**Background**

Pipeline contractors weld 508 mm line pipe joint by joint in the field. They need an air-driven, self-propelled internal line-up clamp. It runs inside the laid pipe to its open end, grips that end and the next pipe, and holds both round and in line while the root pass is welded from outside. Then it moves on.

**Goals**

- Grip 508 x 7 mm pipe, with bores from 491 to 497 mm, without resetting. Take bores down to 482 mm after a change on site, and 559 x 9 mm pipe with exchanged parts.
- Press on each pipe end with at least 80 kN in all, each end worked separately. Leave at most 1.5 mm of step at the joint, and don't dent pipe that yields at 450 MPa.
- Keep 15 mm clear on each side of the weld.
- Travel at 1 m/s on the level and never faster. Climb and descend 15 degrees. Cover a 12 m pipe and one clamping on a single charge of air.
- Stop by itself at the open end before it drops out, and stay put on a slope when its air is cut.
- Keep a clamped joint held if a hose fails.

**Constraints**

- 40 a year, at a build cost of about 15,000 euros.
- At most 500 kg with its ground stand, and 2.7 m long.
- Site compressors give 1.5 MPa. There is no electric supply.
- Outdoor work from -20 to 50 C, in dust and rain.
- The crew's reach rod ends in an eye for a 12 mm pin. It must be able to pull the clamp out with 4 kN.

**Design reasoning**

**Pressing 80 kN out of 0.8 MPa**

I regulate the air to 0.8 MPa, so that pressure is left in store. Twelve shoes in each ring hold a pipe end round, and each must give about 7 kN. A cylinder behind every shoe would need 8,300 mm2, or 103 mm of bore. On a 200 mm radius the shoes stand 105 mm apart, so no room is left for cylinder walls. Nothing would keep twelve separate pistons in step either, and the joint may have only 1.5 mm of step.

So each ring gets one central piston that drives all its shoes together. A 200 mm bore gives 25 kN. A cone that lifts the shoes 14.3 mm in 54 mm of travel has a slope of 14.8 degrees. With friction of 0.12 on cone and guides it presses with 25/tan 28.5 = 46 kN, which is too little. Toggle links do better, because their gain grows as they straighten. Mine are 120 mm long and swing from 28 to 1.4 degrees off radial. In a 491 mm bore they stand at 13.8 degrees: 25/tan 13.8 = 102 kN, or about 95 with friction in the joints. In 497 they stand at 5 degrees and give well over 200 kN. The piston meets its gland housing 3 mm before the links pass over centre.

With a poorly chosen shim the links come nearly straight, and I estimate up to 440 kN a ring, or 36.7 kN a shoe. That is the load case for the whole chain of parts. A 12 mm pin in a 12 mm link would bear with 36,700/(12 x 12) = 255 MPa while it turns. I leave pins out: each link ends in a hardened knuckle, 19.8 mm across and 20 long, at 93 MPa in the plunger. At the other end the knuckles push in saddles of a one-piece inner hub, which are a little shallower and see about 100. A cup screwed to that hub passes on the piston's thrust, keeps the knuckles in and draws them back.

The drawn-in shoes measure 470 mm across and reach 497.8 mm when out. Shims under the shoes, from 0 to 6 mm in steps of 0.5, shift that range. 4.5 mm suits 7 mm pipe, and a bore of 482 takes no shim.

**What touches the pipe**

Shoes that bear on two 24 mm rollers would dent the wall. At 130 kN a ring each roller carries 5.4 kN on 16 mm of length, and the Hertz pressure is about 1 GPa. Pipe of 450 MPa begins to yield under a line contact at 0.8. So each shoe bears with a crown of 240 mm radius, just under the smallest bore's 241. Its 1,900 mm2 see 36,700/1,900 = 19 MPa on average. The rollers stay, sunk 0.2 mm under the crown. In a smooth bore they are idle, and they are the first thing I would drop for cost.

The rings stand 76 mm apart and the shoes are 40 wide, so 36 mm is open at the weld.

**Getting there**

The clamp weighs 440 kg without its stand. On 15 degrees gravity takes 440 x 9.81 x sin 15 = 1.1 kN, and with rolling drag I count 1.3. Driving one lower pair of wheels is a poor choice: at 45 degrees and with half the weight on them they press with 2.9 kN in all, and the 2.0 kN of braking that I want on the slope would need friction of 0.7. I press two driven wheels against the top of the pipe instead. An 80 mm cylinder gives 4.0 kN, less 0.4 for the carrier's weight. Four parallel links raise both wheels together. At the wall they still slope about 17 degrees, up towards the nose. Climbing nose first, they therefore take another 1.3 x tan 17 = 0.4 kN off, and the tyres need friction of 1.3/3.2 = 0.41. Braking nose first, they press the tyres on harder. A relief valve at 0.9 MPa lets them ride over a root bead.

The air motor gives 75 N m at 85 rpm and 150 at stall. A chain of 15 to 18 teeth makes that 90 and 180 N m on 85 mm wheels, or 1.06 and 2.1 kN. The 1.3 kN is therefore reached at about 0.45 m/s. A second chain drives the rear wheel.

A drum brake on the rear wheel is set by a spring and freed by the motor's own air, so any loss of drive air sets it. I estimate 170 N m, or 2.0 kN at the treads. Downhill that leaves 0.9 kN to slow 440 kg: 0.25 m from 1 m/s, and 0.1 m more while it sets. A sprung feeler under the nose drops at the pipe's mouth and centres the drive valve. Its wheel runs about 500 mm ahead of the front support wheels, and part of that is used while it drops.

**Air on board**

The tank holds about 80 litres. From 1.5 down to 0.8 MPa it yields 560 litres of free air. With 0.25 m less shell it would hold about 58 and yield 400, too little for a climb of 12 m. Charged to only 1.0 MPa, it would need 280 litres for the same yield and grow by 2.2 m, far beyond the length limit. Its 6 mm wall carries 1.5 x 344/(2 x 6) = 43 MPa, or 65 once 2 mm have corroded away, under a fifth of its yield of 345.

Eight pipes of 10 mm bore lead the air through the head, inside the shoes. A ninth of 12 mm takes the motor's exhaust to a throttle in the nose. Hoses to the carrier have slack for its 50 mm lift. Each ring cylinder has a pilot-operated holding valve screwed into its cap, so that no hose lies between the trapped air and the valve. The lift has one too, and is fed from ahead of the main valve, so an emergency stop doesn't take the wheels off the wall.

**Frame and shop**

A closed tube of 410 x 8 mm round the rear cylinder and drive would weigh 66 kg and hide every fitting. Ribs, rails and two tubes between rings weigh under 30 kg and leave the valves within reach.

At 40 a year and 15,000 euros I pay for few patterns. Nose, cage, frame, stand and brackets are mostly laser-cut plate and sawn sections of S235, welded. Of the pieces I make, only the drum, the gland housings and the brake drum are cast iron. A drum cut from solid would start as 130 kg of steel and lose more than half of it, so casting pays there, with 1.5 degrees of draft. The head's plungers, links, hubs and shoes are 42CrMo4, turned or milled. Motor, valves, chains, sealed bearings, press-on tyres and support wheels are bought.

**Building and servicing it**

Sleeves go into the drum first. Each link is hooked into its plunger on the bench, and the pair goes in from inside. The inner hub slides in under the knuckles, the cup follows, then rod, cover and cylinder. Shoes and shims complete the head. One screw from outside holds each shoe with its shim, so they change on site. The carrier is built up from its brake side. The plate on the chain side then closes it, over a floating bearing, without a press. The support wheels are set to the bore by hand.

**Check against the brief**

- Bores of 491 to 497 mm at one setting: met, to 497.8. Bores from 482: met by changing the shims or leaving them out; the skids' circle is 478.
- 559 x 9 mm pipe: missed so far. The support wheels reach a 541 mm circle and the lift has the stroke, but the taller shoes and larger feeler wheel are still to be drawn.
- 80 kN: met, about 95 at the worst bore, with a valve for each ring.
- Step of 1.5 mm: to be tested with ends of like bore. Ends of 491 and 497 miss it: even centred they step by 6/2 = 3 mm. The buyer must be asked to pair ends within 2 mm of bore, which leaves 0.5 mm for errors of centring.
- No dents: to be tested at full force; the mean pressure is only 19 MPa, and about 100 along the crown's middle, which touches first. The wall's bending between the shoes has still to be worked out.
- Clear of the weld: met, 18 mm each side with the joint midway between the rings. Whether the crew can inch it to within the 3 mm to spare is to be tested.
- 1 m/s with 15 degrees: partly missed. The speed limiter is sealed for the job's steepest slope. Set for a 15 degree descent, it leaves about 0.65 m/s on the level. Unless the buyer accepts 0.65 m/s on such jobs, at 6 s more a pipe, the motor must be exchanged before release for one with a centrifugal brake on its fast shaft, and the frame tubes set further apart to let its greater length through. The limiter can then be set for the level, where the brake's drag is to be tested. The climb is to be tested, as it needs friction of 0.41 at the treads.
- 12 m on a charge: to be tested, above all up 15 degrees. At about 1,000 l/min the run takes 200 litres on the level, and the rings some 60, of the 560. Up 15 degrees the run takes about 450. With the rings that is 510, which needs 510/7 = 73 litres of tank; it has about 80. That is a tenth to spare on a guessed use of air, and a tank emptied so fast cools and yields less: with no heat from its wall, only some 430. So the climb may still draw it below 0.8 MPa. That calls for 80 x 510/430 = 95 litres. Only 25 mm of length is left, so the shell must grow to about 380 mm across before release.
- Stop at the open end: to be tested. Full braking needs friction of about 0.5 at the treads, and the rear ring may overrun the mouth and have to back up.
- Staying put: missed with an empty tank, else to be tested. Even with air in the tank, the tyres must find friction of 0.35, which a slope with the nose uphill asks for. Only air presses the wheels out, so the clamp must not stand on a slope with an empty tank. A sliding clamp can hit the crew, so the lift needs a spring that presses the wheels out without air, which isn't in the model yet. Until then the handbook must have them press out the rear ring before the air runs low or the clamp is left on a slope. The ring's holding valve traps the air, and at friction of 0.12 a tenth of the 95 kN holds the 1.1; how long it lasts is to be tested.
- Joint held after a hose failure: the holding valves trap the air, but that it lasts through a root pass isn't shown, and needs a leak test.
- Mass and length: met, about 465 kg with stand and 2,675 mm. A centrifugal brake on the motor, the lift's spring and the wider tank would add their weight.
- Reach rod and 4 kN: met in strength; the coupler sees 14 of 355 MPa, and its pin, a 12.9 screw, about 200 of 1,080 in bending at its thread. Uphill with the brake set, the pull is 2.0 + 1.3 = 3.3 kN. The 12 mm pin for the rod's own eye has still to be added.
- Cold, dust and rain: to be tested, above all ice in the exhausts.
- Cost: not costed; the parts must be priced before release. Welded plate, few castings and bought drive parts serve it.

One more weak spot: at motor stall the chain loads the axle bearing beside it with 4.8 kN. If one tyre carries everything at that moment, the sum is about 6.9 kN, just over the bearing's static rating of some 6.5. The next size on the same shaft, 52 mm across and 15 wide, is rated at about 7.8, but it would fill the side plate's 15 mm and leave no shoulder to hold it, so its seat has still to be worked out. The model still has this bearing, the tank of 350 mm, the motor without a centrifugal brake and the frame tubes at their closer spacing.

design.py (build123d, millimetres) builds the pieces and their assembly, and ends with product, the parts list, where each made piece names the folder of its shop programs. Its other words: bodies: what moves as one, the first standing still; joins: how the copies of a body hold; joints: a tree, each at 0 in the pose drawn; flexible: thin and springy; stops: copies that meet at the end of a range; loops: pins that close a linkage; couples: gears, screws, belts and cables; followers: pushed along until they touch; springs: their two ends; cables: drawn only; order: each copy with the way it comes from, and how far; show: about six seconds of the product at work; yearly: how many are made in a year; spec: the ratings, loads, sizes and flows of such a product; drives: what moves each axis. Part 1 of 5:

FILE: design.py
"""Self-propelled pneumatic internal line-up clamp for 508 mm pipe, on its stand."""

import math
from collections import namedtuple
from functools import cache

from build123d import *


# X runs along the pipe toward the nose, from the middle of the head. Heights count from the centre line.
CENTRE_Z = 355
PLATE = 10  # rings, ribs, rails and fins
RING_D = 410
PITCH = {3: 0.5, 5: 0.8, 6: 1, 8: 1.25, 10: 1.5, 12: 1.75, 16: 2, 20: 2.5, 9.73: 0.907, 13.16: 1.337, 20.96: 1.814}
CORE = {5: 4.2, 6: 5, 8: 6.8, 10: 8.5, 12: 10.2, 9.73: 8.8, 13.16: 11.8, 20.96: 19.25}  # tap drills
CLEAR = {5: 5.5, 6: 6.6, 8: 9, 10: 11, 12: 13.5, 16: 17.5}
G1_8, G1_4, G1_2 = 9.73, 13.16, 20.96  # ISO 228 pipe threads
PORT_DEEP = 12
CENTRE_HOLE = 3.5  # depth of a 60 degree centre
WELD_GAP = 0.1
EDGE_BREAK = 0.4  # ground on the stand's ends and the tank shell's rims; milled on other long plates, where it is not drawn
DOWEL_GRIP = 0.03  # stock dowel reamers are so much under size


def polar(r, angles):
    return [(r * math.cos(math.radians(a)), r * math.sin(math.radians(a))) for a in angles]


def stepped(start, *steps, edge=0.5, bore=False):
    """A turned outline (radius, z) from steps of (diameter, up to z), with its standing corners chamfered."""
    out, side, z = [], -1 if bore else 1, start
    radii = [None, *(d / 2 for d, _ in steps), None]
    for k, (d, end) in enumerate(steps, 1):
        r = d / 2
        first, last = [0 if r == 0 else edge if other is None else max(0, min(edge, side * (r - other))) for other in (radii[k - 1], radii[k + 1])]
        points = [(r - side * first, z), (r, z + first), (r, end - last), (r - side * last, end)]
        for point in points:
            if not out or math.dist(point, out[-1]) > 1e-6:
                out.append(point)
        z = end
    return out


# ---- Head: drum, plungers, links and shoes
# With shims of 4.5 the shoes reach a circle of 497.8, so one setting grips all 508 x 7 line pipe, whose ends have bores of 491 to 497.
# Shims of 0 to 6, in steps of 0.5, suit other walls; 559 mm pipe takes taller shoes and a larger feeler wheel.
SHOES, ROW_X = 12, 38
DRUM_D, DRUM_BORE, DRUM_HALF, DRAFT = 394, 286, 68, 1.5
DRUM_WEB, DRUM_BOSS_D, DRUM_BOSS_HALF, DRUM_FILLET = 16, 76, 10, 6
DRUM_THREAD, DRUM_VENT_D, DRUM_VENTS = 20, 10, polar(100, range(30, 360, 60))
REGISTER_D, REGISTER_DEEP = 294, 6  # centres the covers
SLEEVE_D, SLEEVE_RIM_D, SLEEVE_IN, SLEEVE_SEAT, SLEEVE_TOP = 40, 46, 150, 189, 194  # the last three are radii in the drum
PLUNGER_D = 32
# A link ends in two hardened knuckles, which bear in a socket of the plunger and a saddle of the hub with 100 MPa at most
SADDLE_D, KNUCKLE_D, KNUCKLE_L, SHANK, SHANK_FILLET = 20, 19.8, 20, 12, 4.5
HUB_KNUCKLE_R, LINK_RISE, LINK_REACH = 51, 106, 57
LINK_L, LINK_LEAN = math.hypot(LINK_RISE, LINK_REACH), math.degrees(math.atan2(LINK_REACH, LINK_RISE))
PLUNGER_KNUCKLE_R, HUB_X = HUB_KNUCKLE_R + LINK_RISE, ROW_X + LINK_REACH
RING_STROKE = 54  # leaves the links 1.4 degrees short of radial
SHOE_STROKE = math.sqrt(LINK_L**2 - (LINK_REACH - RING_STROKE) ** 2) - LINK_RISE
SLOT_W, FORK_TOP_Z = SHANK + 1, 3
GATE_W, GATE_LEAN = 14.5, 60  # the link slides sideways through this gate in one prong, and is captive once it is swung down
SHIM_T, TONGUE_W, TONGUE_H = 4.5, 24, 10
SHOE_R, SHOE_W, SHOE_L, SHOE_H, SHOE_SLOT, SHOE_BEVEL = 204, 40, 84, 30.8, 9, 3
# A shoe bears on the pipe with its crown, which is curved from bevel to bevel to just under the radius of the smallest bore
CROWN_R, CROWN_HALF = 240, SHOE_L / 2 - SHOE_BEVEL
CROWN_CENTRE_Z = SHOE_H - CROWN_R
CROWN_END_Z = CROWN_CENTRE_Z + math.sqrt(CROWN_R**2 - CROWN_HALF**2)
PLUNGER_FOOT, PLUNGER_TOP = -18, SHOE_R + SHOE_SLOT - SHIM_T - PLUNGER_KNUCKLE_R  # from the socket
SHOE_CBORE_D, SHOE_CBORE_DEEP = 20, 14
SHOE_ROOT_R = 0.5  # rounds the hardened shoe's inside corners for the quench, and the tongue's edges are chamfered to clear it
ROLLER_D, ROLLER_W, ROLLER_Y, ROLLER_PIN_D = 24, 18, 29, 10
ROLLER_SUNK = 0.2  # under the crown, so that the clamping force cannot press a roller into the wall
ROLLER_Z = CROWN_CENTRE_Z + math.sqrt((CROWN_R - ROLLER_SUNK - ROLLER_D / 2) ** 2 - ROLLER_Y**2)
ROLLER_SLOT_W, ROLLER_SLOT_ROOT, ROLLER_SLOT_R = ROLLER_W + 0.6, 14, 4.5
SLEEVE_OUT = stepped(SLEEVE_IN - SLEEVE_SEAT, (SLEEVE_D + 0.06, 0), (SLEEVE_RIM_D - 1, SLEEVE_TOP - SLEEVE_SEAT), edge=0.8)
SLEEVE_BORE = stepped(SLEEVE_IN - SLEEVE_SEAT, (PLUNGER_D, SLEEVE_TOP - SLEEVE_SEAT), edge=0.8, bore=True)
PLUNGER_OUT = stepped(PLUNGER_FOOT, (PLUNGER_D - 0.12, PLUNGER_TOP), edge=0.8)  # the sleeve closes by 0.05 when it is pressed in
PLUNGER_THREAD = 22
ROLLER_OUT = stepped(-ROLLER_W / 2, (ROLLER_D, ROLLER_W / 2), edge=1)
ROLLER_BORE = stepped(-ROLLER_W / 2, (ROLLER_PIN_D + 0.06, ROLLER_W / 2), bore=True)

# The inner hub carries all twelve saddles in one piece; the outer hub only keeps the knuckles in them and draws them back.
# Both count from the knuckles' plane, and slide on the guide shaft
HUB_D, HUB_FROM, HUB_TO, HUB_THREAD, HUB_SCREWS = 95, -20, 12, 12, polar(31, range(15, 360, 60))
KEEPER_D, KEEPER_BORE, KEEPER_FROM, KEEPER_FLOOR, KEEPER_TO, KEEPER_SLOT_Z = 140, 124, -9, 10.5, 26, 7.5
GUIDE_D, GUIDE_BUSH_D, GUIDE_SEAT_D, GUIDE_COLLAR_D, GUIDE_COLLAR_T, GUIDE_SCREWS = 20, 26, 26, 66, 9, polar(22, range(45, 360, 90))
GUIDE_BUSH_L = 20
GUIDE_BUSH_GRIP, GLAND_BUSH_GRIP = 0.05, 0.08  # sintered bushes are sold so much over size
ROD_THREAD = 36
HUB_OUT, HUB_INSIDE = stepped(HUB_FROM, (HUB_D, HUB_TO)), stepped(HUB_FROM, (GUIDE_BUSH_D, HUB_TO), bore=True)
KEEPER_OUT = stepped(KEEPER_FROM, (KEEPER_D, KEEPER_TO), edge=1)
KEEPER_INSIDE = stepped(KEEPER_FROM, (KEEPER_BORE, KEEPER_FLOOR), (HUB_D + 0.2, HUB_TO), (ROD_THREAD, KEEPER_TO), bore=True)
GUIDE_OUT = stepped(-HUB_X, (GUIDE_D - 0.04, -DRUM_BOSS_HALF + 1), (GUIDE_SEAT_D - 0.03, DRUM_BOSS_HALF), (GUIDE_COLLAR_D, DRUM_BOSS_HALF + GUIDE_COLLAR_T), (GUIDE_D - 0.04, HUB_X), edge=0.8)
CBORE_D, CBORE_DEEP, COUNTERSINK_D = 14.5, 9, 18  # for M8 screws

# Covers, flanges and the pipes that lead the air through the head
COVER_D, COVER_T, COVER_SPIGOT, COVER_HOLE = 404, 15, 5, 232
COVER_RELIEF_D, COVER_RELIEF_Z = 252, 1  # clears the links
COVER_X = DRUM_HALF + COVER_T
FLANGE_X, FLANGE_HOLE = COVER_X + PLATE, 286
FLANGE_SCREWS = polar(185, range(15, 360, 30))
PIPE_R, PIPE_ANGLES, PIPE_D, PIPE_BORE, PIPE_HALF, PIPE_THREAD = 160, range(-15, 200, 30), 16, 10, 116, 28
PIPE_PITCH = 1.5
PIPE_HOLES = polar(PIPE_R, PIPE_ANGLES)
PIPE_OUT = stepped(-PIPE_HALF, (PIPE_D, PIPE_HALF), edge=1)
PIPE_CONE_D, PIPE_CONE_L = 12.3, 5.4  # the 24 degree seat of ISO 8434-1, size 10L
# A wider pipe leads the motor's exhaust to the speed throttle; its hole is made on both sides, so that one cover fits either end
OUTLET_D, OUTLET_BORE, OUTLET_HALF, OUTLET_CONE_D, OUTLET_HOLES = 20, 12, 118, 14.3, polar(159, (255, 285))
OUTLET_OUT, OUTLET_CONE_L = stepped(-OUTLET_HALF, (OUTLET_D, OUTLET_HALF), edge=1), 5.4  # the 24 degree seat of ISO 8434-1, size 12S


def pipe_inside(bore, end, mouth, seat):
    return [(mouth / 2, -end), (bore / 2, seat - end), (bore / 2, end - seat), (mouth / 2, end)]


# Ring cylinders
BORE, CYLINDER_D, BARREL_D, SPIGOT = 200, 248, 210, 12
GLAND_FLANGE_D, GLAND_X, GLAND_ROOM_D, GLAND_WALL_X, GLAND_SCREWS = 282, 150, 204, 123, polar(133, range(15, 360, 30))
ROD_D, SEAL_D, SEAL_H, GLAND_BUSH_L, SEAL_X = 50, 60, 7, 20, 143
SPOT_D, TIE_THREAD = 26, 18
GLAND_PORT_X, GLAND_PORT_R, GLAND_DUCT_R, DUCT_D = 134, 121, 78, 8
# A holding valve stands in each cap's port; a second port on the rod's side of the piston gives it its pilot air
PILOT_ANGLE, HOLDER_W, HOLDER_H, HOLDER_Z = -60, 28, 36, 21
# At each release the cylinder's oily air is led in behind its gland: it oils the knuckles and plungers, blows scale off the sleeves, and leaves by a breather
MIST_X, MIST_ANGLE, BREATHER_ANGLE = 110, -120, 60
PISTON_T, PISTON_SEAT_D, PISTON_THREAD, PISTON_GROOVES = 26, 30, 24, (4, 17.2)
PISTON_X = GLAND_X + SPIGOT + RING_STROKE
CAP_X, CAP_T = PISTON_X + PISTON_T + SPIGOT, 40
TIE_SCREWS = polar(112, range(30, 360, 60))
GROOVE_D, GROOVE_W, SPIGOT_GROOVE = 193, 4.8, 3.5  # for O-rings 193 x 4
ROD_GROOVE_D, ROD_GROOVE_W, ROD_GROOVE_Z = 25.2, 4, 8  # for an O-ring 24 x 3
ROD_X = HUB_X + KEEPER_TO
ROD_L = PISTON_X - ROD_X
RELIEF_W = 4
START_ROOM_D, START_ROOM_DEEP = 160, 2  # lets the air under a piston that lies on its stop
GLAND_OUT = stepped(-COVER_SPIGOT, (COVER_HOLE - 0.2, 0), (GLAND_FLANGE_D, PLATE), (CYLINDER_D, GLAND_X - COVER_X), (BORE - 0.1, GLAND_X + SPIGOT - COVER_X), edge=1)
GLAND_BORE = stepped(-COVER_SPIGOT, (GLAND_ROOM_D, GLAND_WALL_X - COVER_X), (SEAL_D, SEAL_X + SEAL_H + 1 - COVER_X), (ROD_D + 0.6, GLAND_X + SPIGOT - START_ROOM_DEEP - COVER_X), (START_ROOM_D, GLAND_X + SPIGOT - COVER_X), edge=1, bore=True)
BARREL_OUT = stepped(0, (BARREL_D, CAP_X - GLAND_X))
BARREL_BORE = stepped(0, (BORE, CAP_X - GLAND_X), edge=1.2, bore=True)
PISTON_OUT = stepped(0, (BORE - 0.3, PISTON_T), edge=1)
PISTON_BORE = stepped(0, (PISTON_SEAT_D, PISTON_T), edge=1, bore=True)
ROD_OUT = stepped(HUB_TO + 0.5 - KEEPER_TO, (ROD_THREAD, 0), (ROD_D - 0.06, ROD_L), (PISTON_SEAT_D - 0.04, ROD_L + PISTON_T - 1), (PISTON_THREAD, ROD_L + PISTON_T + 30), edge=1.2)
ROD_PITCH = 2
ROD_HOLLOW_D, ROD_HOLLOW_Z, ROD_VENT_D, ROD_VENT_Z = 22, 32, 6, 7
CAP_OUT = stepped(-SPIGOT, (BORE - 0.1, 0), (CYLINDER_D, CAP_T), edge=1)
CAP_ROOM_D, CAP_ROOM_Z = 64, 21
CAP_BORE = stepped(-SPIGOT, (START_ROOM_D, START_ROOM_DEEP - SPIGOT), (CAP_ROOM_D, CAP_ROOM_Z), (0, CAP_T), bore=True)

# ---- Nose
RIB_IN, RIB_OUT, TIP_X, BOSS_X, BOSS_D = 135, 195, 605, 540, 50
RIB_BOW = [(465, RIB_OUT), (531, 176), (581, 130), (599, 92), (TIP_X, 50)]  # two arcs
RIB_THROAT = [(BOSS_X, 45), (511, 108), (440, RIB_IN)]
SKID_SIDES = {0: -1, 60: 1, 120: -1, 180: 1, 240: 1, 300: -1}  # rib's angle: the side that its skid lies on
SKID_T, SKID_BOLTS = 8, [(132 + 84 * k, 168) for k in range(3)]
SKID_X, SKID_IN, SKID_BACK = 100, 150, [(135, 238), (245, 226), (345, 180)]
BUMPER_ANGLES, BUMPER_HEEL, BUMPER_BOW = (240, 300), [(582, 76), (432, 164)], [(446, 188), (548, 198), (597, 104)]
TOW_D, TOW_W, TOW_L, TOW_SLOT, TOW_SLOT_Z, TOW_PIN_Z, TOW_THREAD = 20, 36, 72, 12.7, 28, 52, 32
TOW_OUT = stepped(BOSS_X - TIP_X - 28, (TOW_D, 0), (46, TOW_L), edge=1)
BOSS_OUT, BOSS_BORE = stepped(0, (BOSS_D, TIP_X - BOSS_X), edge=1), stepped(0, (TOW_D + 0.5, TIP_X - BOSS_X), bore=True)
COUPLER_L, COUPLER_W, COUPLER_T, COUPLER_PIN_L, COUPLER_PIN_HOLE = 38, 36, 12, 25, 12.1

# Feeler of the automatic stop. Its arm trails from a bridge between the lower ribs, and a spring drives it out. Its wheel stands a little
# proud of the arm's belly, which is a ramp both ways. It reaches 27 below a straight pipe's floor, and gives way by 45, until the skids bear.
FEELER_X, FEELER_Z, FEELER_HUB, FEELER_D, FEELER_W = 440, -162, (-140, -76), 70, 24
FEELER_SWING, FEELER_RUN = 27, 10.5  # its whole travel, and where it rides in straight pipe
FEELER_BELLY, FEELER_BELLY_R, FEELER_BELLY_ANGLES = (-138, -49), 56, (-5, -90, -120)
FEELER_FRONT = [(2, 56), (20, 10), (20, -17), (-60, -38)]
FEELER_TAIL = [(-200, -78), (-246, -76), (-246, -67), (-197, -42), (-186, -57)]  # its notch clears the cylinder's cap
# A cam about the pivot keeps the valve's roller pressed in; only in the last 5 degrees of the drop does its ramp let the roller out
FEELER_CAM_R, FEELER_CAM_END, FEELER_RAMP, FEELER_RAMP_L = 70, 178, 30, 30
FEELER_VALVE_ANGLE, FEELER_ROLLER_D, FEELER_VALVE_STROKE = 135, 10, 2.5
FEELER_ROLLER_R = FEELER_CAM_R + FEELER_ROLLER_D / 2 - FEELER_VALVE_STROKE
FEELER_CREST = FEELER_VALVE_ANGLE + FEELER_RAMP - math.degrees(math.acos((FEELER_CAM_R * math.cos(math.radians(FEELER_RAMP)) + FEELER_ROLLER_D / 2) / FEELER_ROLLER_R))
FEELER_VALVE_X, FEELER_VALVE_L, FEELER_VALVE_W, FEELER_VALVE_T, FEELER_VALVE_SCREWS = 33, 44, 28, 20, [(20, -9), (46, 9)]  # from the roller
# The arm's pin carries the spring's hook, and swings in an open notch of the lug, whose sides are the stops
FEELER_PIN_D, FEELER_PIN_R, FEELER_PIN_L, FEELER_ANCHOR_L, FEELER_NECK = 10, 45, 40, 26, (7, 3, 3)  # the neck's diameter, distance from the end, and width
FEELER_PIN = polar(FEELER_PIN_R, [90 + FEELER_SWING / 2])[0]
FEELER_NOTCH_W, FEELER_NOTCH_FLOOR, FEELER_NOTCH_TOP = FEELER_PIN_D - 2 * FEELER_PIN[0], 33, 52
FEELER_SPRING_D, FEELER_SPRING_WIRE, FEELER_SPRING_L = 18, 2.5, 122  # it pulls with 90 to 165 N; with the arm's weight the wheel presses with 45 N
FEELER_HOOK = (FEELER_NECK[0] + FEELER_SPRING_WIRE) / 2 + 0.05  # from the spring's end to the pin in its hook
FEELER_ANCHOR = (FEELER_PIN[0] - FEELER_SPRING_L + 2 * FEELER_HOOK, FEELER_PIN[1])
BRIDGE_X, BRIDGE_SEAT, BRIDGE_FOOT = 477, (137, 188), (40, -178)  # its seat is between two radii of the ribs
PIVOT_D, LINK_BORE = 16, 16.05  # shoulder screws, and the eyes that turn on them
FLANGED_BUSH_COMPOSITE_BORE = 16  # shaft diameter
FLANGED_BUSH_COMPOSITE_OD = 18  # housing bore
FLANGED_BUSH_COMPOSITE_L = 12  # length in all, flange included
FLANGED_BUSH_COMPOSITE_FLANGE = 24  # flange diameter
FLANGED_BUSH_COMPOSITE_WALL = 1.0  # wall and flange thickness
FLANGED_BUSH_COMPOSITE_CH = 0.6  # length of the 20 degree lead-in outside
FEELER_BUSH_D, FEELER_FLANGE_T, FEELER_PIVOT_L = FLANGED_BUSH_COMPOSITE_OD, FLANGED_BUSH_COMPOSITE_WALL, 12.5  # the feeler turns on this dry bush of ISO 3547
FEELER_ARM_Y = -FEELER_W / 2 - 0.1
FEELER_LUG_Y = FEELER_ARM_Y - PLATE - FEELER_FLANGE_T - 0.1
FEELER_AXLE_L = FEELER_W + 0.6
FEELER_OUT, FEELER_BORE = stepped(0, (FEELER_D, FEELER_W), edge=3), stepped(0, (PIVOT_D + 0.2, FEELER_W), bore=True)

# Valve manifold under the level ribs, and the charge block on one of them
MANIFOLD_X, MANIFOLD_W, MANIFOLD_L, MANIFOLD_H = 455, 60, 340, 40
MANIFOLD_SCREWS = [(x, y) for x in (-18, 18) for y in (-158, 158)]
VALVE_YS, VALVE_W, VALVE_H, VALVE_PORTS, VALVE_SCREWS = (90, 30, -30, -90), 40, 72, (20, 50), [(-22, -14), (22, 14)]
GALLERY_D, GALLERY_X, GALLERY_Z, EXHAUST_X, INLET_Y, GAUGE_Y = 14.5, 0, -20, 18, -140, -60
# The gallery is in two parts: the lift valve's has an inlet of its own, fed from ahead of the main valve
GALLERY_DEEP = {-1: MANIFOLD_L / 2 + VALVE_YS[1] + 2, 1: MANIFOLD_L / 2 - VALVE_YS[0] + 2}  # from each end, to just past the last duct
VALVE_EXHAUST_Y, VALVE_THREAD, SMALL_PORT_DEEP = -6, 10, 9
MANIFOLD_INLETS = {G1_4: (INLET_Y, PORT_DEEP), G1_8: (-INLET_Y, SMALL_PORT_DEEP)}
CHARGE_X, CHARGE_Y, CHARGE_L, CHARGE_W, CHARGE_H, CHARGE_PORT_Y = 372, -158, 110, 40, 28, 6
CHARGE_SCREWS, CHARGE_GAUGE_X = [(-30, -12), (30, -12)], 0
NIPPLE_L, MAIN_VALVE_L = 59, 56
# The stop button faces straight out between an upper and a level rib, on a bent bracket; the next pipe passes over it
STOP_RIB, STOP_AT, STOP_L, STOP_W, STOP_T, STOP_PORT_YS, STOP_HEAD_D = 120, (350, 150), 48, 50, 30, (-12, 12), 40
STOP_BEND, STOP_BRACKET_T, STOP_FOOT, STOP_SEAT, STOP_FOOT_SCREWS, STOP_SCREWS = 60, 4, 40, 45, [(-16, 30), (16, 30)], [(-14, 0), (14, 0)]
STOP_LEG = STOP_SEAT + STOP_W / 2
LEVER_LEAN, VALVE_LEVER_L = 6, 106  # the valves' levers lean in behind the ribs, so that the next pipe passes over them

# ---- Cage round the rear cylinder, and the drive frame
MIDDLE_X, MIDDLE_T, MIDDLE_HOLE = -343, 8, 300
REAR_X, REAR_HOLE, REAR_CHORD = -958, 250, 62
CAGE_L, FRAME_L = -FLANGE_X - MIDDLE_X - MIDDLE_T, MIDDLE_X - MIDDLE_T - REAR_X - PLATE
CAGE_ANGLES, CAGE_OUT, CAGE_HOLES, CAGE_HOLE_D = (30, 90, 150), 198, [(-140, 167), (-269, 167)], 22
HOOP_X, HOOP_IN = -214, 172
MIDDLE_BOLTS = polar(182, (0, 60, 120, 180, 255, 285))
REAR_BOLTS = polar(175, (0, 60, 90, 120, 180, 255, 285))
TUBE_D, TUBE_WALL, TUBE_AT = 42, 4, polar(178, (40, 140))
STRAP_XS, STRAP_W, STRAP_T, TIED_D = (-425, -492), 4.8, 1.3, 12  # two cable ties hold the charge hose under the near tube
RAIL_IN, RAIL_OUT, RAIL_GAP, NOTCH_R = 126, 195, 57, 15
RAIL_SIDES = {-45: 1, 225: -1}  # angle of a wheel's plane: its upper side

# Support wheels, set by hand
CASTOR_D, CASTOR_W, CASTOR_HUB, CASTOR_RIM, CASTOR_R = 100, 40, 45, 82, 196.5
CASTOR_CROWN = 2
FORK_X, FORK_T, STUD_X, FORK_BLOCK, FORK_TOP = -212, 5, 78, 24, -14
# A fork stands on the collars of two studs. These are turned from outside by their flats, and locked by the nut that clamps the fork
STUD_L, STUD_COLLAR_D, STUD_COLLAR_T, STUD_THREADS, STUD_FLATS, STUD_FLAT_L = 100, 20, 6, (38, 30), 9, 10
STUD_OUT = stepped(-STUD_L / 2, (12, -STUD_COLLAR_T), (STUD_COLLAR_D, 0), (12, STUD_L / 2), edge=1)
# The rail blocks are bolted between each pair of rails before the cage is welded, and so set their gap
RAIL_BLOCK, RAIL_BLOCK_R, RAIL_BLOCK_THREAD, FORK_BLOCK_HOLE = 30, 145, 13, 13
ARM_AXLE_X, ARM_PIVOT_X, ARM_LOCK_X, ARM_R, ARM_T, ARM_SWING = -857, -778, -722, 148, 5, (-6, 20)  # the swing reaches 559 mm pipe
# An arm is 2 narrower than its gap. A shim on each side, picked from 0.5 to 1.5 after painting, lets it swing until its bolts are tightened
ARM_SHIM_T, ARM_EDGE = (RAIL_GAP - CASTOR_HUB) / 2 - ARM_T, 18
ARM_SPACER_OUT, ARM_SPACER_BORE = stepped(0, (25, CASTOR_HUB)), stepped(0, (16.5, CASTOR_HUB), bore=True)

# ---- Tank: about 80 litres at 1.5 MPa. Its plate is the certified vessel grade of S355 (P355GH or Q345R), with 2 mm for corrosion;
# it is proof tested at 2.4 MPa and flooded with epoxy inside
TANK_D, TANK_WALL, TANK_CROWN, TANK_KNUCKLE, TANK_SKIRT, SHELL_L, TANK_POLE_X = 350, 6, 315, 70, 8, 718, -1004
TANK_TURN = math.asin((TANK_D / 2 - TANK_KNUCKLE) / (TANK_CROWN - TANK_KNUCKLE))  # where crown and knuckle meet
TANK_DISH = TANK_CROWN - (TANK_CROWN - TANK_KNUCKLE) * math.cos(TANK_TURN)
# Each head's rim is joggled into the shell. The joggle opens the groove that the girth weld fills flush, and the lap backs its root,
# so that it is welded right through from outside. The shell's long seam is welded from both sides before the heads go on
JOGGLE_STEP, JOGGLE_R, JOGGLE_LAP = TANK_WALL + 2 * WELD_GAP, 15, 15  # the radius is that of the wall's middle
JOGGLE_TURN = math.acos(1 - JOGGLE_STEP / JOGGLE_R / 2)
TANK_SEAM = TANK_DISH + TANK_SKIRT + 2 * JOGGLE_R * math.sin(JOGGLE_TURN)  # from a head's pole to the shell's edge
SHELL_X = TANK_POLE_X - TANK_SEAM
SHELL_OUT, SHELL_BORE = stepped(0, (TANK_D, SHELL_L), edge=EDGE_BREAK), stepped(0, (TANK_D - 2 * TANK_WALL, SHELL_L), edge=0, bore=True)
SOCKET_D, SOCKET_L, NECK_X = 36, 22, -990
DRAIN_X, DRAIN_D, DRAIN_L = 374, 28, 12  # the drain's boss ends flush with the tank's floor
DRAIN_OUT, DRAIN_BORE = stepped(0, (DRAIN_D, DRAIN_L)), stepped(0, (G1_4, DRAIN_L), bore=True)
SOCKET_OUT, SOCKET_BORE = stepped(0, (SOCKET_D, SOCKET_L)), stepped(0, (G1_2, SOCKET_L), bore=True)
SOCKET_HOLE, DRAIN_HOLE = SOCKET_D + 2 * WELD_GAP, DRAIN_D + 2 * WELD_GAP
FIN_ANGLES, FIN_IN, FIN_OUT, FIN_END = (30, 150, 210, 330), 140, 200, -1178

# ---- Drive: a carrier on four parallel links
AXLE_X, AXLE_Z, WHEEL_D, WHEEL_W, CROWN = -528, 153, 170, 50, 5
RIM_D, BAND_D, BAND_GRIP, RIM_LIP = 120, 130, 0.18, 3  # a press-on tyre, polyurethane cast on a steel band, is pressed up to a lip of the hub
Chain = namedtuple("Chain", "pitch roller inner height plate tooth")
WHEEL_CHAIN, MOTOR_CHAIN = Chain(12.7, 8.51, 7.75, 11.8, 1.65, 7.2), Chain(15.875, 10.16, 9.65, 14.7, 1.7, 9.1)  # ISO 606 08B-1 and 10B-1
WHEEL_TEETH, AXLE_TEETH, MOTOR_TEETH, WHEEL_LINKS, MOTOR_LINKS = 30, 18, 15, 66, 38
WHEEL_DRIVE, MOTOR_DRIVE = (WHEEL_CHAIN, WHEEL_TEETH, WHEEL_TEETH, WHEEL_LINKS), (MOTOR_CHAIN, AXLE_TEETH, MOTOR_TEETH, MOTOR_LINKS)


def pitch_radius(chain, teeth):
    return chain.pitch / 2 / math.sin(math.pi / teeth)


def chain_centres(chain, n1, n2, links):
    """The distance between two sprockets that a closed chain of so many links gives."""
    step, centres = pitch_radius(chain, n1) - pitch_radius(chain, n2), chain.pitch * links / 3
    for _ in range(12):
        a = math.asin(step / centres)
        centres = (links - (n1 + n2) / 2 - (n1 - n2) * a / math.pi) * chain.pitch / 2 / math.cos(a)
    return centres


WHEELBASE, MOTOR_DROP = chain_centres(*WHEEL_DRIVE), chain_centres(*MOTOR_DRIVE)
REAR_AXLE_X, LIFT_X = AXLE_X - WHEELBASE, AXLE_X - WHEELBASE / 2
SIDE_Y, SIDE_T = 60, 15
OUTSIDE_Y = SIDE_Y + SIDE_T
SIDE_TOP, SIDE_BOTTOM, SIDE_FRONT, SIDE_LEG, SIDE_FOOT, SIDE_END_R, SIDE_TAPER = 32, -41, 84, 49, -125, 24, -190  # from the front axle
LIFT_PINS = [(66, -14), (66, -77)]
LIFT_PIN_Z, TIE_D = -21, 20
TIE_BARS, CROSS_PLATE_AT, CROSS_PLATE = [(-WHEELBASE / 2, LIFT_PIN_Z), (66, -108)], (-WHEELBASE / 2, 19), (40, 25)
TIE_BOLTS = [*TIE_BARS, CROSS_PLATE_AT]
LIFT_REACH, LIFT_DROP, LIFT_LINK_W, LIFT_STROKE = 80, 35, 32, 50
LIFT_LINK_L = math.hypot(LIFT_REACH, LIFT_DROP)
# The low heads of the links' screws are sunk flush, 5 clear of the motor chain's plane
LINK_PLAY, LINK_HEAD_D, LINK_HEAD_H, LINK_CBORE_D = 0.3, 22, 3, 23
LINK_CBORE_DEEP, LINK_SHOULDER = LINK_HEAD_H + LINK_PLAY, PLATE + LINK_PLAY - LINK_HEAD_H
BRACKET_PINS = [(AXLE_X + x + LIFT_REACH, AXLE_Z + z + LIFT_DROP) for x, z in LIFT_PINS]
BRACKET_X, BRACKET_Z, BRACKET_T, BRACKET_BOLTS = MIDDLE_X - MIDDLE_T - PLATE, (91, 192), 12, [(y, z) for y in (-40, 40) for z in (114, 172)]
BEARING_BORE, BEARING_D, BEARING_W, SHOULDER_D, RING_ROOM_D = 25, 47, 12, 31, 36  # 6005-2RS
BEARING_SEAT_D, JOURNAL_D = BEARING_D - 0.02, BEARING_BORE + 0.01  # N7 and k6
# The bearing in the brake side plate locates the front axle. The other is pressed onto the axle on the bench, and floats
# in a greased H7 seat of the chain side plate, which slides on last
FLOATING_SEAT_D, FLOATING_SEAT_DEEP, SEAT_LEAD_IN = BEARING_D + 0.01, BEARING_W + 0.5, 0.8
WHEEL_BORE, WHEEL_SPIGOT_D, WHEEL_BOSS_D, WHEEL_FROM, WHEEL_SPROCKET_Y, WHEEL_TO = 32, 60, 100, -45, -38, 30
WHEEL_SCREWS, WHEEL_THREAD = polar(41, range(45, 360, 90)), 16
KEYS = {32: (10, 8, 32, 5), 25: (8, 7, 25, 4)}  # DIN 6885: width, height, length, depth in the shaft
SPROCKET_GAP, SPROCKET_L, SPROCKET_HUB_D = 19, 26, 44
SPROCKET_Y = OUTSIDE_Y + SPROCKET_GAP
WHEEL_OUT = stepped(WHEEL_FROM, (WHEEL_SPIGOT_D - 0.05, WHEEL_SPROCKET_Y), (WHEEL_BOSS_D, -WHEEL_W / 2 - RIM_LIP), (RIM_D + 2 * RIM_LIP, -WHEEL_W / 2), (RIM_D, WHEEL_W / 2), (WHEEL_SPIGOT_D - 0.05, WHEEL_TO))
WHEEL_INSIDE = stepped(WHEEL_FROM, (BEARING_SEAT_D, WHEEL_FROM + BEARING_W), (WHEEL_BORE, WHEEL_TO - BEARING_W), (BEARING_SEAT_D, WHEEL_TO), bore=True)
DRIVE_AXLE_OUT = stepped(-SIDE_Y - BEARING_W, (JOURNAL_D, -SIDE_Y), (SHOULDER_D, WHEEL_FROM + 4), (40, WHEEL_FROM + BEARING_W), (WHEEL_BORE - 0.03, WHEEL_TO - BEARING_W - 0.5), (JOURNAL_D, SPROCKET_Y + SPROCKET_L - 0.5))
WHEEL_KEY_Y, SPROCKET_KEY_Y = -8, SPROCKET_Y + 12.7
AXLE_KEYS = [(WHEEL_BORE, WHEEL_KEY_Y, 0.1), (BEARING_BORE, SPROCKET_KEY_Y, 4.1)]  # shaft, place, and how far the keyway runs on past each end of the key
SLOT_D, TENSION = 20, 4
FIXED_AXLE_OUT = stepped(1 - OUTSIDE_Y, (SLOT_D, -SIDE_Y), (SHOULDER_D, WHEEL_FROM), (BEARING_BORE, SIDE_Y - 0.5), (SLOT_D, OUTSIDE_Y - 1))
HUB_SLEEVE_L, BEARING_TUBE_L = OUTSIDE_Y - WHEEL_TO, WHEEL_TO - WHEEL_FROM - 2 * BEARING_W
HUB_SLEEVE_OUT = stepped(0, (40, 8), (SHOULDER_D, HUB_SLEEVE_L))
SPACER_BORE = BEARING_BORE + 0.2
TIE_OUT, END_THREAD = stepped(-SIDE_Y, (TIE_D - 0.08, SIDE_Y)), 19
# A tension lug is a forked plate, with its screw's head between the prongs
TENSION_BLOCK, TENSION_LUG_X, TENSION_LUG_W, TENSION_LUG_L, TENSION_LUG_H, TENSION_BACK, TENSION_FORK = 30, 48, 52, 55, 20, 14, 24
TENSION_SCREWS, TENSION_SCREW_L = [(x, y) for x in (26, 43) for y in (-20, 20)], 55
# The motor plate is bolted through slots, and a third lug pushes it down to take up its chain: 6 mm, which is 2% of wear
MOTOR_PLATE_SCREWS, MOTOR_TAKE_UP, MOTOR_LUG_Z = [(x, z) for x in (-34, 34) for z in (-22, 16)], (2, -6), -64
MOTOR_SCREWS, WASHER_T = polar(36, range(45, 360, 90)), 2
MOTOR_D, MOTOR_L, MOTOR_SPIGOT_D, MOTOR_SHAFT_D, MOTOR_HEAD_W, MOTOR_WAIST_W = 90, 165, 46, 25, 90, 64
MOTOR_OUTLET_Z = -115  # its own exhaust port, on the underside
SHUTTLE_L, SHUTTLE_D, SHUTTLE_T, SHUTTLE_PORTS, SHUTTLE_SCREWS = 70, 62, 30, (-14, 14), [(-14, 19), (-14, -19)]
LIMITER_T = 20  # a plate with a flow control for each of the motor's ports lies under the shuttle valve

# Lift cylinder, ISO 21287, 80 x 50
LIFT_PIVOT_Z, FOOT_H, LIFT_BODY_W, LIFT_BODY_L, LIFT_ROD_D, LIFT_ROD_OUT, LIFT_PORTS = -58, 28, 95.5, 104, 20, 10, (8.2, 95.8)
LIFT_SCREWS, FOOT_W = [(x, y) for x in (-36, 36) for y in (-36, 36)], 20
LUG_T, LUG_BORE = 12, 16.3  # the lugs are drilled first and welded on a jig's pin; the foot's pin has play for the 0.2 that this leaves
LUG_SPAN = FOOT_W + 2 * LUG_T + 1  # over both lugs, and the length of their pin
EYE_Z = AXLE_Z + LIFT_PIN_Z - LIFT_PIVOT_Z - FOOT_H - LIFT_BODY_L - LIFT_ROD_OUT
EYE_OUT = stepped(-16, (12, 0), (22, EYE_Z - 20), (36, EYE_Z + 18), edge=1)
EYE_RELIEF = (9.4, 3.5)
BEARER_TOP, LUG_LAP = -84, 16

# Drum brake on the rear wheel
BRAKE_D, BRAKE_FLOOR, BRAKE_PLATE_T, BRAKE_ARM = 110, 6, 8, 38
BRAKE_PLATE_Y = SIDE_Y - BRAKE_PLATE_T
SPACER_L = BRAKE_PLATE_Y - WHEEL_TO
BRAKE_DRUM_OUT = stepped(0, (BRAKE_D + 12, BRAKE_PLATE_Y - 1 - WHEEL_W / 2))
BRAKE_DRUM_BORE = stepped(0, (WHEEL_SPIGOT_D, BRAKE_FLOOR), (BRAKE_D, BRAKE_PLATE_Y - 1 - WHEEL_W / 2), bore=True)
BRAKE_SHOE_Y, BRAKE_SHOE_W, LINING_T, LINING_ARC, BRAKE_WEB, BRAKE_THROAT, BRAKE_STEP = 42, 15, 4, 104, 5, (27, 24), 12
BRAKE_CORNER_R = 3.5
BRAKE_SPRING_X, BRAKE_SPRING_D, BRAKE_HOOK_Y, BRAKE_SPRING_WIRE = 21, 8, 28, 1
CAM_D, CAM_T, CAM_TURN, CAM_SHAFT_D, CAM_FLATS, LEVER_L, LEVER_T, ANCHOR_D = 20, 8, 12, 14, 10, 64, 6, 12
LEVER_EYE_D, BRAKE_PIVOT_L = 8.1, 7
CAM_LIFT = math.sqrt(CAM_D**2 - CAM_T**2) / 2 * math.sin(math.radians(CAM_TURN)) + CAM_T / 2 * math.cos(math.radians(CAM_TURN))
CAM_SEAT = -BRAKE_PLATE_T - 0.5
CAM_SHOULDER, CAM_RELIEF, CAM_FROM = CAM_SEAT - LEVER_T + 0.3, (7.8, 3), 2
CAM_OUT = stepped(CAM_SEAT - LEVER_T - 14, (10, CAM_SHOULDER), (CAM_SHAFT_D - 0.25, 0), (CAM_D, 17))
ANCHOR_OUT = stepped(-20, (ANCHOR_D + 0.03, 0), (18, 20))
ANCHOR_NECK, HOOK_HOLE_D = (2.3, 17.7), 3
LEVER_TIP = (-BRAKE_ARM - LEVER_L * math.cos(math.radians(CAM_TURN)), LEVER_L * math.sin(math.radians(CAM_TURN)))
BRAKE_EYE_Z, BRAKE_CYLINDER_D, BRAKE_CYLINDER_L, BRAKE_PORT_Z, BRAKE_STROKE = -135, 46, 100, 87, 13  # the port is at the rod's end: air draws the rod in
LEVER_Y = BRAKE_PLATE_Y - CAM_SEAT + LEVER_T / 2

# Air treatment on the rear ring
FRL_YS, FRL_Z, FRL_W, FRL_H, CROSS_REACH, CROSS_ARM = (25, -45), 90, 60, 54, 28, 20
END_L, ELBOW_Z, ELBOW_L, EXHAUST_Z, EXHAUST_ARM, EXHAUST_H, COCK_L, CHECK_L, TEE_L, TEE_W = 42, 19, 40, 20, 26, 39, 45, 40, 36, 22

# ---- Stand
STAND_W, STAND_H, STAND_T, STAND_RAIL, STAND_RAIL_T, GUSSET_T = 570, 202, 8, 40, 4, 6
STAND_XS = (COVER_X + 1, REAR_X - PLATE + 1)  # the end plates' rear faces
STAND_L = STAND_XS[0] - STAND_XS[1] - STAND_T
STAND_HORN, STAND_HOLE_D, STAND_HOLES = 186, 100, [(-190, 92), (190, 92)]
GUSSET = [(0, 18), (138, 18), (138, 30), (20, 150), (20, 184), (0, 184)]

LOW, HIGH = (Align.CENTER, Align.CENTER, Align.MIN), (Align.CENTER, Align.CENTER, Align.MAX)


def half(outside, inside=None):
    """The half section of a turned piece, for revolve."""
    inside = inside or [(0, outside[0][1]), (0, outside[-1][1])]
    return Face(Wire.make_polygon([(r, 0, z) for r, z in outside + inside[::-1]]))


def groove(d, start, width, over):
    """The half section of a groove down to diameter d in a round of diameter over."""
    return half([(over / 2 + 1, start), (over / 2 + 1, start + width)], [(d / 2, start), (d / 2, start + width)])


def drilled(d, depth):
    """A hole down from each current location."""
    Cylinder(d / 2, depth, align=HIGH, mode=Mode.SUBTRACT)


def tapped(d, depth):
    """A blind thread down from each current location, drilled three pitches deeper."""
    drilled(d, depth)
    drilled(CORE[d], depth + 3 * PITCH[d])


def centre_hole():
    Cone(0, CENTRE_HOLE * math.tan(math.radians(30)), CENTRE_HOLE, align=HIGH, mode=Mode.SUBTRACT)


def holes(d, points):
    with Locations(*points):
        Circle(d / 2, mode=Mode.SUBTRACT)


def facing(origin, way):
    return Location(Plane(origin, z_dir=way))


# ======== Stand
@cache
def make_stand_end():
    horn = CENTRE_Z - math.sqrt((RING_D / 2) ** 2 - (STAND_HORN - 12) ** 2)
    with BuildPart() as end:
        with BuildSketch():
            Polygon((-STAND_W / 2, 0), (STAND_W / 2, 0), (STAND_W / 2, STAND_H), (STAND_HORN, horn), (-STAND_HORN, horn), (-STAND_W / 2, STAND_H), align=None)
            holes(RING_D + 0.04, [(0, CENTRE_Z + 0.02)])  # the cradle
            holes(STAND_HOLE_D, STAND_HOLES)
        extrude(amount=STAND_T)
        chamfer(end.edges().filter_by(Plane.XY), EDGE_BREAK)
    return end.part


@cache
def make_stand_rail(length=STAND_L):
    a, t = STAND_RAIL, STAND_RAIL_T
    with BuildPart() as rail:
        with BuildSketch():
            Polygon((0, 0), (a, 0), (a, t), (t, t), (t, a), (0, a), align=None)
        extrude(amount=length / 2, both=True)
    return rail.part


@cache
def make_stand_sill():
    """An angle along the foot of an end plate, between the lower rails."""
    return make_stand_rail(STAND_W - 2 * STAND_RAIL)


@cache
def make_stand_gusset():
    with BuildPart() as gusset:
        with BuildSketch():
            Polygon(*GUSSET, align=None)
        extrude(amount=GUSSET_T / 2, both=True)
    return gusset.part


# ======== Head
def drum_section(stock=0):
    """The drum's half section with its draft; stock is the machining allowance on its ends and boss."""
    end, boss, slope = DRUM_HALF + stock, DRUM_BOSS_HALF + stock, math.tan(math.radians(DRAFT))
    inner = lambda z: DRUM_BORE / 2 - (DRUM_HALF - z) * slope
    upper = [(DRUM_D / 2 - end * slope, end), (inner(end), end), (inner(DRUM_WEB / 2), DRUM_WEB / 2), (DRUM_BOSS_D / 2 + 1, DRUM_WEB / 2), (DRUM_BOSS_D / 2 - stock / 2, boss), (0, boss)]
    with BuildSketch(Plane.XZ) as section:
        Polygon((DRUM_D / 2, 0), *upper, *[(r, -z) for r, z in upper[::-1]], align=None)
        fillet([v for v in section.vertices() if abs(v.X - inner(DRUM_WEB / 2)) < 0.01], DRUM_FILLET)
        fillet([v for v in section.vertices() if abs(v.X - DRUM_BOSS_D / 2 - 1) < 0.01], DRUM_FILLET / 2)
    return section.sketch


@cache
def make_head_drum():
    with BuildPart() as drum:
        revolve(drum_section(), Axis.Z)
        for way in (1, -1):
            with Locations(facing((0, 0, way * DRUM_HALF), (0, 0, way))):
                drilled(REGISTER_D, REGISTER_DEEP)
            with Locations(*[facing((x, y, way * DRUM_HALF), (0, 0, way)) for x, y in FLANGE_SCREWS]):
                tapped(10, DRUM_THREAD)
        with BuildSketch():
            with Locations(*PIPE_HOLES):
                Circle(PIPE_D / 2 + 0.5)
            with Locations(*OUTLET_HOLES):
                Circle(OUTLET_D / 2 + 0.5)
            with Locations(*DRUM_VENTS):
                Circle(DRUM_VENT_D / 2)
            with Locations(*GUIDE_SCREWS):
                Circle(8 / 2)
            Circle(GUIDE_SEAT_D / 2)
        extrude(amount=DRUM_HALF, both=True, mode=Mode.SUBTRACT)
        with Locations(*[facing((x, y, z), (x, y, 0)) for x, y in polar(DRUM_D / 2, range(0, 360, 360 // SHOES)) for z in (-ROW_X, ROW_X)]):
            drilled(SLEEVE_RIM_D, DRUM_D / 2 - SLEEVE_SEAT)
            drilled(SLEEVE_D, DRUM_D / 2 - DRUM_BORE / 2 + 8)
    return drum.part


@cache
def make_plunger_sleeve():
    with BuildPart() as sleeve:
        revolve(half(SLEEVE_OUT, SLEEVE_BORE), Axis.Z)
    return sleeve.part


@cache
def make_plunger():
    with BuildPart() as plunger:
        revolve(half(PLUNGER_OUT), Axis.Z)
        with Locations((0, 0, PLUNGER_FOOT)):
            Box(2 * PLUNGER_D, SLOT_W, FORK_TOP_Z - PLUNGER_FOOT, align=LOW, mode=Mode.SUBTRACT)
        Cylinder(SADDLE_D / 2, 2 * PLUNGER_D, rotation=(90, 0, 0), mode=Mode.SUBTRACT)
        with Locations(Rot(0, -GATE_LEAN, 0)):
            Box(GATE_W, PLUNGER_D, PLUNGER_D, align=(Align.CENTER, Align.MIN, Align.MAX), mode=Mode.SUBTRACT)
        with Locations(*[(0, way * (TONGUE_W / 2 + 5), PLUNGER_TOP) for way in (1, -1)]):
            Box(PLUNGER_D, 10, TONGUE_H, align=HIGH, mode=Mode.SUBTRACT)  # the tongue keeps the shoe square
        chamfer(plunger.edges().filter_by(Axis.X).group_by(Axis.Z)[-1], SHOE_ROOT_R)
        with Locations((0, 0, PLUNGER_TOP)):
            tapped(12, PLUNGER_THREAD)
    return plunger.part


def link_plate(length, width, thick, hole):
    with BuildPart() as link:
        with BuildSketch():
            with Locations((length / 2, 0)):
                SlotCenterToCenter(length, width)
            holes(hole, [(0, 0), (length, 0)])
        extrude(amount=thick / 2, both=True)
    return link.part

@cache
def make_toggle_link():
    with BuildPart() as link:
        with BuildSketch() as outline:
            Rectangle(LINK_L, SHANK, align=(Align.MIN, Align.CENTER))
            with Locations((0, 0), (LINK_L, 0)):
                Circle(KNUCKLE_D / 2)
            fillet(outline.vertices().filter_by(lambda v: abs(abs(v.Y) - SHANK / 2) < 0.01), SHANK_FILLET)
        extrude(amount=SHANK / 2, both=True)
        with Locations((0, 0), (LINK_L, 0)):
            Cylinder(KNUCKLE_D / 2, KNUCKLE_L)
    return link.part


@cache
def make_shoe_shim():
    with BuildPart() as shim:
        with BuildSketch():
            RectangleRounded(SHOE_W - 4, TONGUE_W - 0.6, 2)
            holes(CLEAR[12], [(0, 0)])
        extrude(amount=SHIM_T)
    return shim.part


@cache
def make_shoe():
    end = [(CROWN_HALF, CROWN_END_Z), (SHOE_L / 2, CROWN_END_Z - SHOE_BEVEL), (SHOE_L / 2, SHOE_BEVEL), (CROWN_HALF, 0)]
    with BuildPart() as shoe:
        with BuildSketch(Plane.YZ):
            with BuildLine():
                Polyline(*end, *[(-y, z) for y, z in end[::-1]])
                ThreePointArc((-CROWN_HALF, CROWN_END_Z), (0, SHOE_H), (CROWN_HALF, CROWN_END_Z))
            make_face()
        extrude(amount=SHOE_W / 2, both=True)
        with BuildSketch():
            with Locations(*[(0, way * (ROLLER_SLOT_ROOT + 20)) for way in (1, -1)]):
                RectangleRounded(ROLLER_SLOT_W, 40, ROLLER_SLOT_R)
        extrude(amount=SHOE_H, mode=Mode.SUBTRACT)
        Box(SHOE_W, TONGUE_W + 0.2, SHOE_SLOT, align=LOW, mode=Mode.SUBTRACT)
        fillet(shoe.edges(Select.LAST).filter_by(Axis.X).group_by(Axis.Z)[-1], SHOE_ROOT_R)
        with Locations((0, 0, SHOE_H)):
            drilled(SHOE_CBORE_D, SHOE_CBORE_DEEP)
            fillet(shoe.edges(Select.LAST).filter_by(GeomType.CIRCLE).group_by(Axis.Z)[0], SHOE_ROOT_R)
            drilled(CLEAR[12], SHOE_H)
        with Locations(*[facing((SHOE_W / 2, y, ROLLER_Z), (1, 0, 0)) for y in (-ROLLER_Y, ROLLER_Y)]):
            drilled(ROLLER_PIN_D - DOWEL_GRIP, SHOE_W)
    return shoe.part


@cache
def make_shoe_roller():
    with BuildPart() as roller:
        revolve(half(ROLLER_OUT, ROLLER_BORE), Axis.Z)
    return roller.part


@cache
def make_inner_hub():
    with BuildPart() as hub:
        revolve(half(HUB_OUT, HUB_INSIDE), Axis.Z)
        with PolarLocations(HUB_KNUCKLE_R, SHOES):
            Cylinder(SADDLE_D / 2, HUB_D, rotation=(90, 0, 0), mode=Mode.SUBTRACT)
        with Locations(*[(x, y, HUB_TO) for x, y in HUB_SCREWS]):
            drilled(CLEAR[8], HUB_TO - HUB_FROM - HUB_THREAD)
            drilled(8, HUB_TO - HUB_FROM)
    return hub.part


@cache
def make_outer_hub():
    with BuildPart() as hub:
        revolve(half(KEEPER_OUT, KEEPER_INSIDE), Axis.Z)
        with Locations((0, 0, KEEPER_SLOT_Z)), PolarLocations(KEEPER_D / 2, SHOES):
            Box(2 * SLOT_W, SLOT_W, KEEPER_SLOT_Z - KEEPER_FROM, align=HIGH, mode=Mode.SUBTRACT)
        with Locations(*[(x, y, KEEPER_TO) for x, y in HUB_SCREWS]):
            drilled(CBORE_D, CBORE_DEEP)
            drilled(CLEAR[8], KEEPER_TO - HUB_TO)
    return hub.part


@cache
def make_guide_shaft():
    with BuildPart() as shaft:
        revolve(half(GUIDE_OUT), Axis.Z)
        with Locations(*[(x, y, DRUM_BOSS_HALF + GUIDE_COLLAR_T) for x, y in GUIDE_SCREWS]):
            CounterSinkHole(CLEAR[8] / 2, COUNTERSINK_D / 2, depth=GUIDE_COLLAR_T, counter_sink_angle=90)
        with Locations(*[facing((0, 0, way * HUB_X), (0, 0, way)) for way in (1, -1)]):
            centre_hole()
    return shaft.part


@cache
def make_head_cover():
    with BuildPart() as cover:
        Cylinder(COVER_D / 2, COVER_T, align=LOW)
        Cylinder(REGISTER_D / 2 - 0.04, COVER_SPIGOT, align=HIGH)
        with BuildSketch():
            Circle(COVER_HOLE / 2)
            with Locations(*FLANGE_SCREWS):
                Circle(CLEAR[10] / 2)
            with Locations(*PIPE_HOLES):
                Circle(PIPE_D / 2 + 0.5)
            with Locations(*OUTLET_HOLES):
                Circle(OUTLET_D / 2 + 0.5)
            with Locations(*GLAND_SCREWS):
                Circle(8 / 2)
        extrude(amount=COVER_T, both=True, mode=Mode.SUBTRACT)
        with Locations((0, 0, COVER_RELIEF_Z)):
            drilled(COVER_RELIEF_D, COVER_T)
    return cover.part


MIST_PORTS = [Rot(0, 0, a) * Location(Plane((CYLINDER_D / 2, 0, MIST_X - COVER_X), x_dir=(0, 0, 1), z_dir=(1, 0, 0))) for a in (MIST_ANGLE, BREATHER_ANGLE)]
GLAND_PORTS = [Rot(0, 0, a) * Location(Plane((GLAND_PORT_R, 0, GLAND_PORT_X), x_dir=(0, 0, 1), z_dir=(1, 0, 0))) for a in (0, PILOT_ANGLE)]  # the line that draws the shoes in, and the pilot
GLAND_DUCTS = polar(GLAND_DUCT_R, (0, PILOT_ANGLE))


@cache
def make_gland_housing():
    top, port = GLAND_X - COVER_X, GLAND_PORT_X - COVER_X
    with BuildPart() as housing:
        revolve(half(GLAND_OUT, GLAND_BORE), Axis.Z)
        revolve(groove(GROOVE_D, top + SPIGOT_GROOVE, GROOVE_W, BORE), Axis.Z, mode=Mode.SUBTRACT)
        with Locations(*[(x, y, PLATE) for x, y in GLAND_SCREWS]):
            drilled(CLEAR[8], PLATE)
        with Locations(*[(x, y, top) for x, y in TIE_SCREWS]):
            tapped(8, TIE_THREAD)
        with Locations(*[Pos(0, 0, -COVER_X) * p for p in GLAND_PORTS]):
            Cylinder(SPOT_D / 2, CYLINDER_D / 2 - GLAND_PORT_R, align=LOW, mode=Mode.SUBTRACT)
            tapped(G1_4, PORT_DEEP)
            drilled(DUCT_D, GLAND_PORT_R - GLAND_DUCT_R + 6)
        with Locations(*[(x, y, top + SPIGOT) for x, y in GLAND_DUCTS]):
            drilled(DUCT_D - 2, top + SPIGOT - port)
        with Locations(*MIST_PORTS):
            drilled(G1_4, PORT_DEEP)
            drilled(CORE[G1_4], (CYLINDER_D - GLAND_ROOM_D) / 2 + 2)
    return housing.part


@cache
def make_cylinder_barrel():
    with BuildPart() as barrel:
        revolve(half(BARREL_OUT, BARREL_BORE), Axis.Z)
    return barrel.part


@cache
def make_piston():
    with BuildPart() as piston:
        revolve(half(PISTON_OUT, PISTON_BORE), Axis.Z)
        for z in PISTON_GROOVES:
            revolve(groove(GROOVE_D, z, GROOVE_W, BORE), Axis.Z, mode=Mode.SUBTRACT)
    return piston.part


@cache
def make_piston_rod():
    with BuildPart() as rod:
        revolve(half(ROD_OUT), Axis.Z)
        revolve(groove(ROD_THREAD - 3, -RELIEF_W, RELIEF_W, ROD_THREAD), Axis.Z, mode=Mode.SUBTRACT)
        revolve(groove(PISTON_THREAD - 3, ROD_L + PISTON_T - 1, RELIEF_W, PISTON_THREAD), Axis.Z, mode=Mode.SUBTRACT)
        revolve(groove(ROD_GROOVE_D, ROD_L + ROD_GROOVE_Z, ROD_GROOVE_W, PISTON_SEAT_D), Axis.Z, mode=Mode.SUBTRACT)
        with Locations((0, 0, ROD_HOLLOW_Z)):
            drilled(ROD_HOLLOW_D, ROD_HOLLOW_Z - ROD_OUT[0][1])  # room for the guide shaft
        with Locations((0, 0, ROD_VENT_Z)):
            Cylinder(ROD_VENT_D / 2, ROD_D, rotation=(0, 90, 0), mode=Mode.SUBTRACT)  # for a hook spanner, short of the seal's path
        with Locations((0, 0, ROD_OUT[-1][1])):
            centre_hole()
    return rod.part


@cache
def make_cylinder_cap():
    with BuildPart() as cap:
        revolve(half(CAP_OUT, CAP_BORE), Axis.Z)
        revolve(groove(GROOVE_D, -SPIGOT_GROOVE - GROOVE_W, GROOVE_W, BORE), Axis.Z, mode=Mode.SUBTRACT)
        with Locations((0, 0, CAP_T)):
            drilled(G1_4, PORT_DEEP)
            drilled(CORE[G1_4], CAP_T)
        with Locations(*[(x, y, CAP_T) for x, y in TIE_SCREWS]):
            drilled(CBORE_D, CBORE_DEEP)
            drilled(CLEAR[8], CAP_T)
    return cap.part


@cache
def make_feed_pipe():
    with BuildPart() as pipe:
        revolve(half(PIPE_OUT, pipe_inside(PIPE_BORE, PIPE_HALF, PIPE_CONE_D, PIPE_CONE_L)), Axis.Z)
    return pipe.part


@cache
def make_exhaust_pipe():
    with BuildPart() as pipe:
        revolve(half(OUTLET_OUT, pipe_inside(OUTLET_BORE, OUTLET_HALF, OUTLET_CONE_D, OUTLET_CONE_L)), Axis.Z)
    return pipe.part


@cache
def make_head_flange():
    with BuildPart() as flange:
        with BuildSketch():
            Circle(RING_D / 2)
            holes(FLANGE_HOLE, [(0, 0)])
            holes(CLEAR[10], FLANGE_SCREWS)
            holes(PIPE_D + 1.5, PIPE_HOLES)
            holes(OUTLET_D + 1.5, OUTLET_HOLES)
        extrude(amount=PLATE)
    return flange.part


# ======== Nose; ribs, skids and bumpers are drawn with x along the pipe and y as the radius
@cache
def make_nose_rib():
    root = BOSS_D / 2 + WELD_GAP
    with BuildPart() as rib:
        with BuildSketch():
            with BuildLine():
                Polyline(RIB_THROAT[2], (FLANGE_X, RIB_IN), (FLANGE_X, RIB_OUT), RIB_BOW[0])
                ThreePointArc(*RIB_BOW[:3])
                ThreePointArc(*RIB_BOW[2:])
                Polyline(RIB_BOW[4], (TIP_X, root), (BOSS_X, root), RIB_THROAT[0])
                ThreePointArc(*RIB_THROAT)
            make_face()
            holes(CLEAR[10], SKID_BOLTS)
        extrude(amount=PLATE / 2, both=True)
    return rib.part


LEVEL_RIB_THREADS = {8: [(MANIFOLD_X + x, y) for x, y in MANIFOLD_SCREWS if y > 0], 6: [(CHARGE_X + x, -CHARGE_Y - y) for x, y in CHARGE_SCREWS]}


@cache
def make_level_rib():
    with BuildPart() as rib:
        add(make_nose_rib())
        for d, points in LEVEL_RIB_THREADS.items():
            with Locations(*[(x, y, PLATE / 2) for x, y in points]):
                drilled(d, PLATE)
    return rib.part


STOP_RIB_THREADS = [(STOP_AT[0] + x, STOP_AT[1] + y) for x, y in STOP_FOOT_SCREWS]


@cache
def make_button_rib():
    with BuildPart() as rib:
        add(make_nose_rib())
        with Locations(*[(x, y, PLATE / 2) for x, y in STOP_RIB_THREADS]):
            drilled(6, PLATE)
    return rib.part


BUTTON_SEAT = Pos(0, 0, STOP_BRACKET_T) * Rot(-STOP_BEND, 0, 0) * Pos(0, -STOP_SEAT)
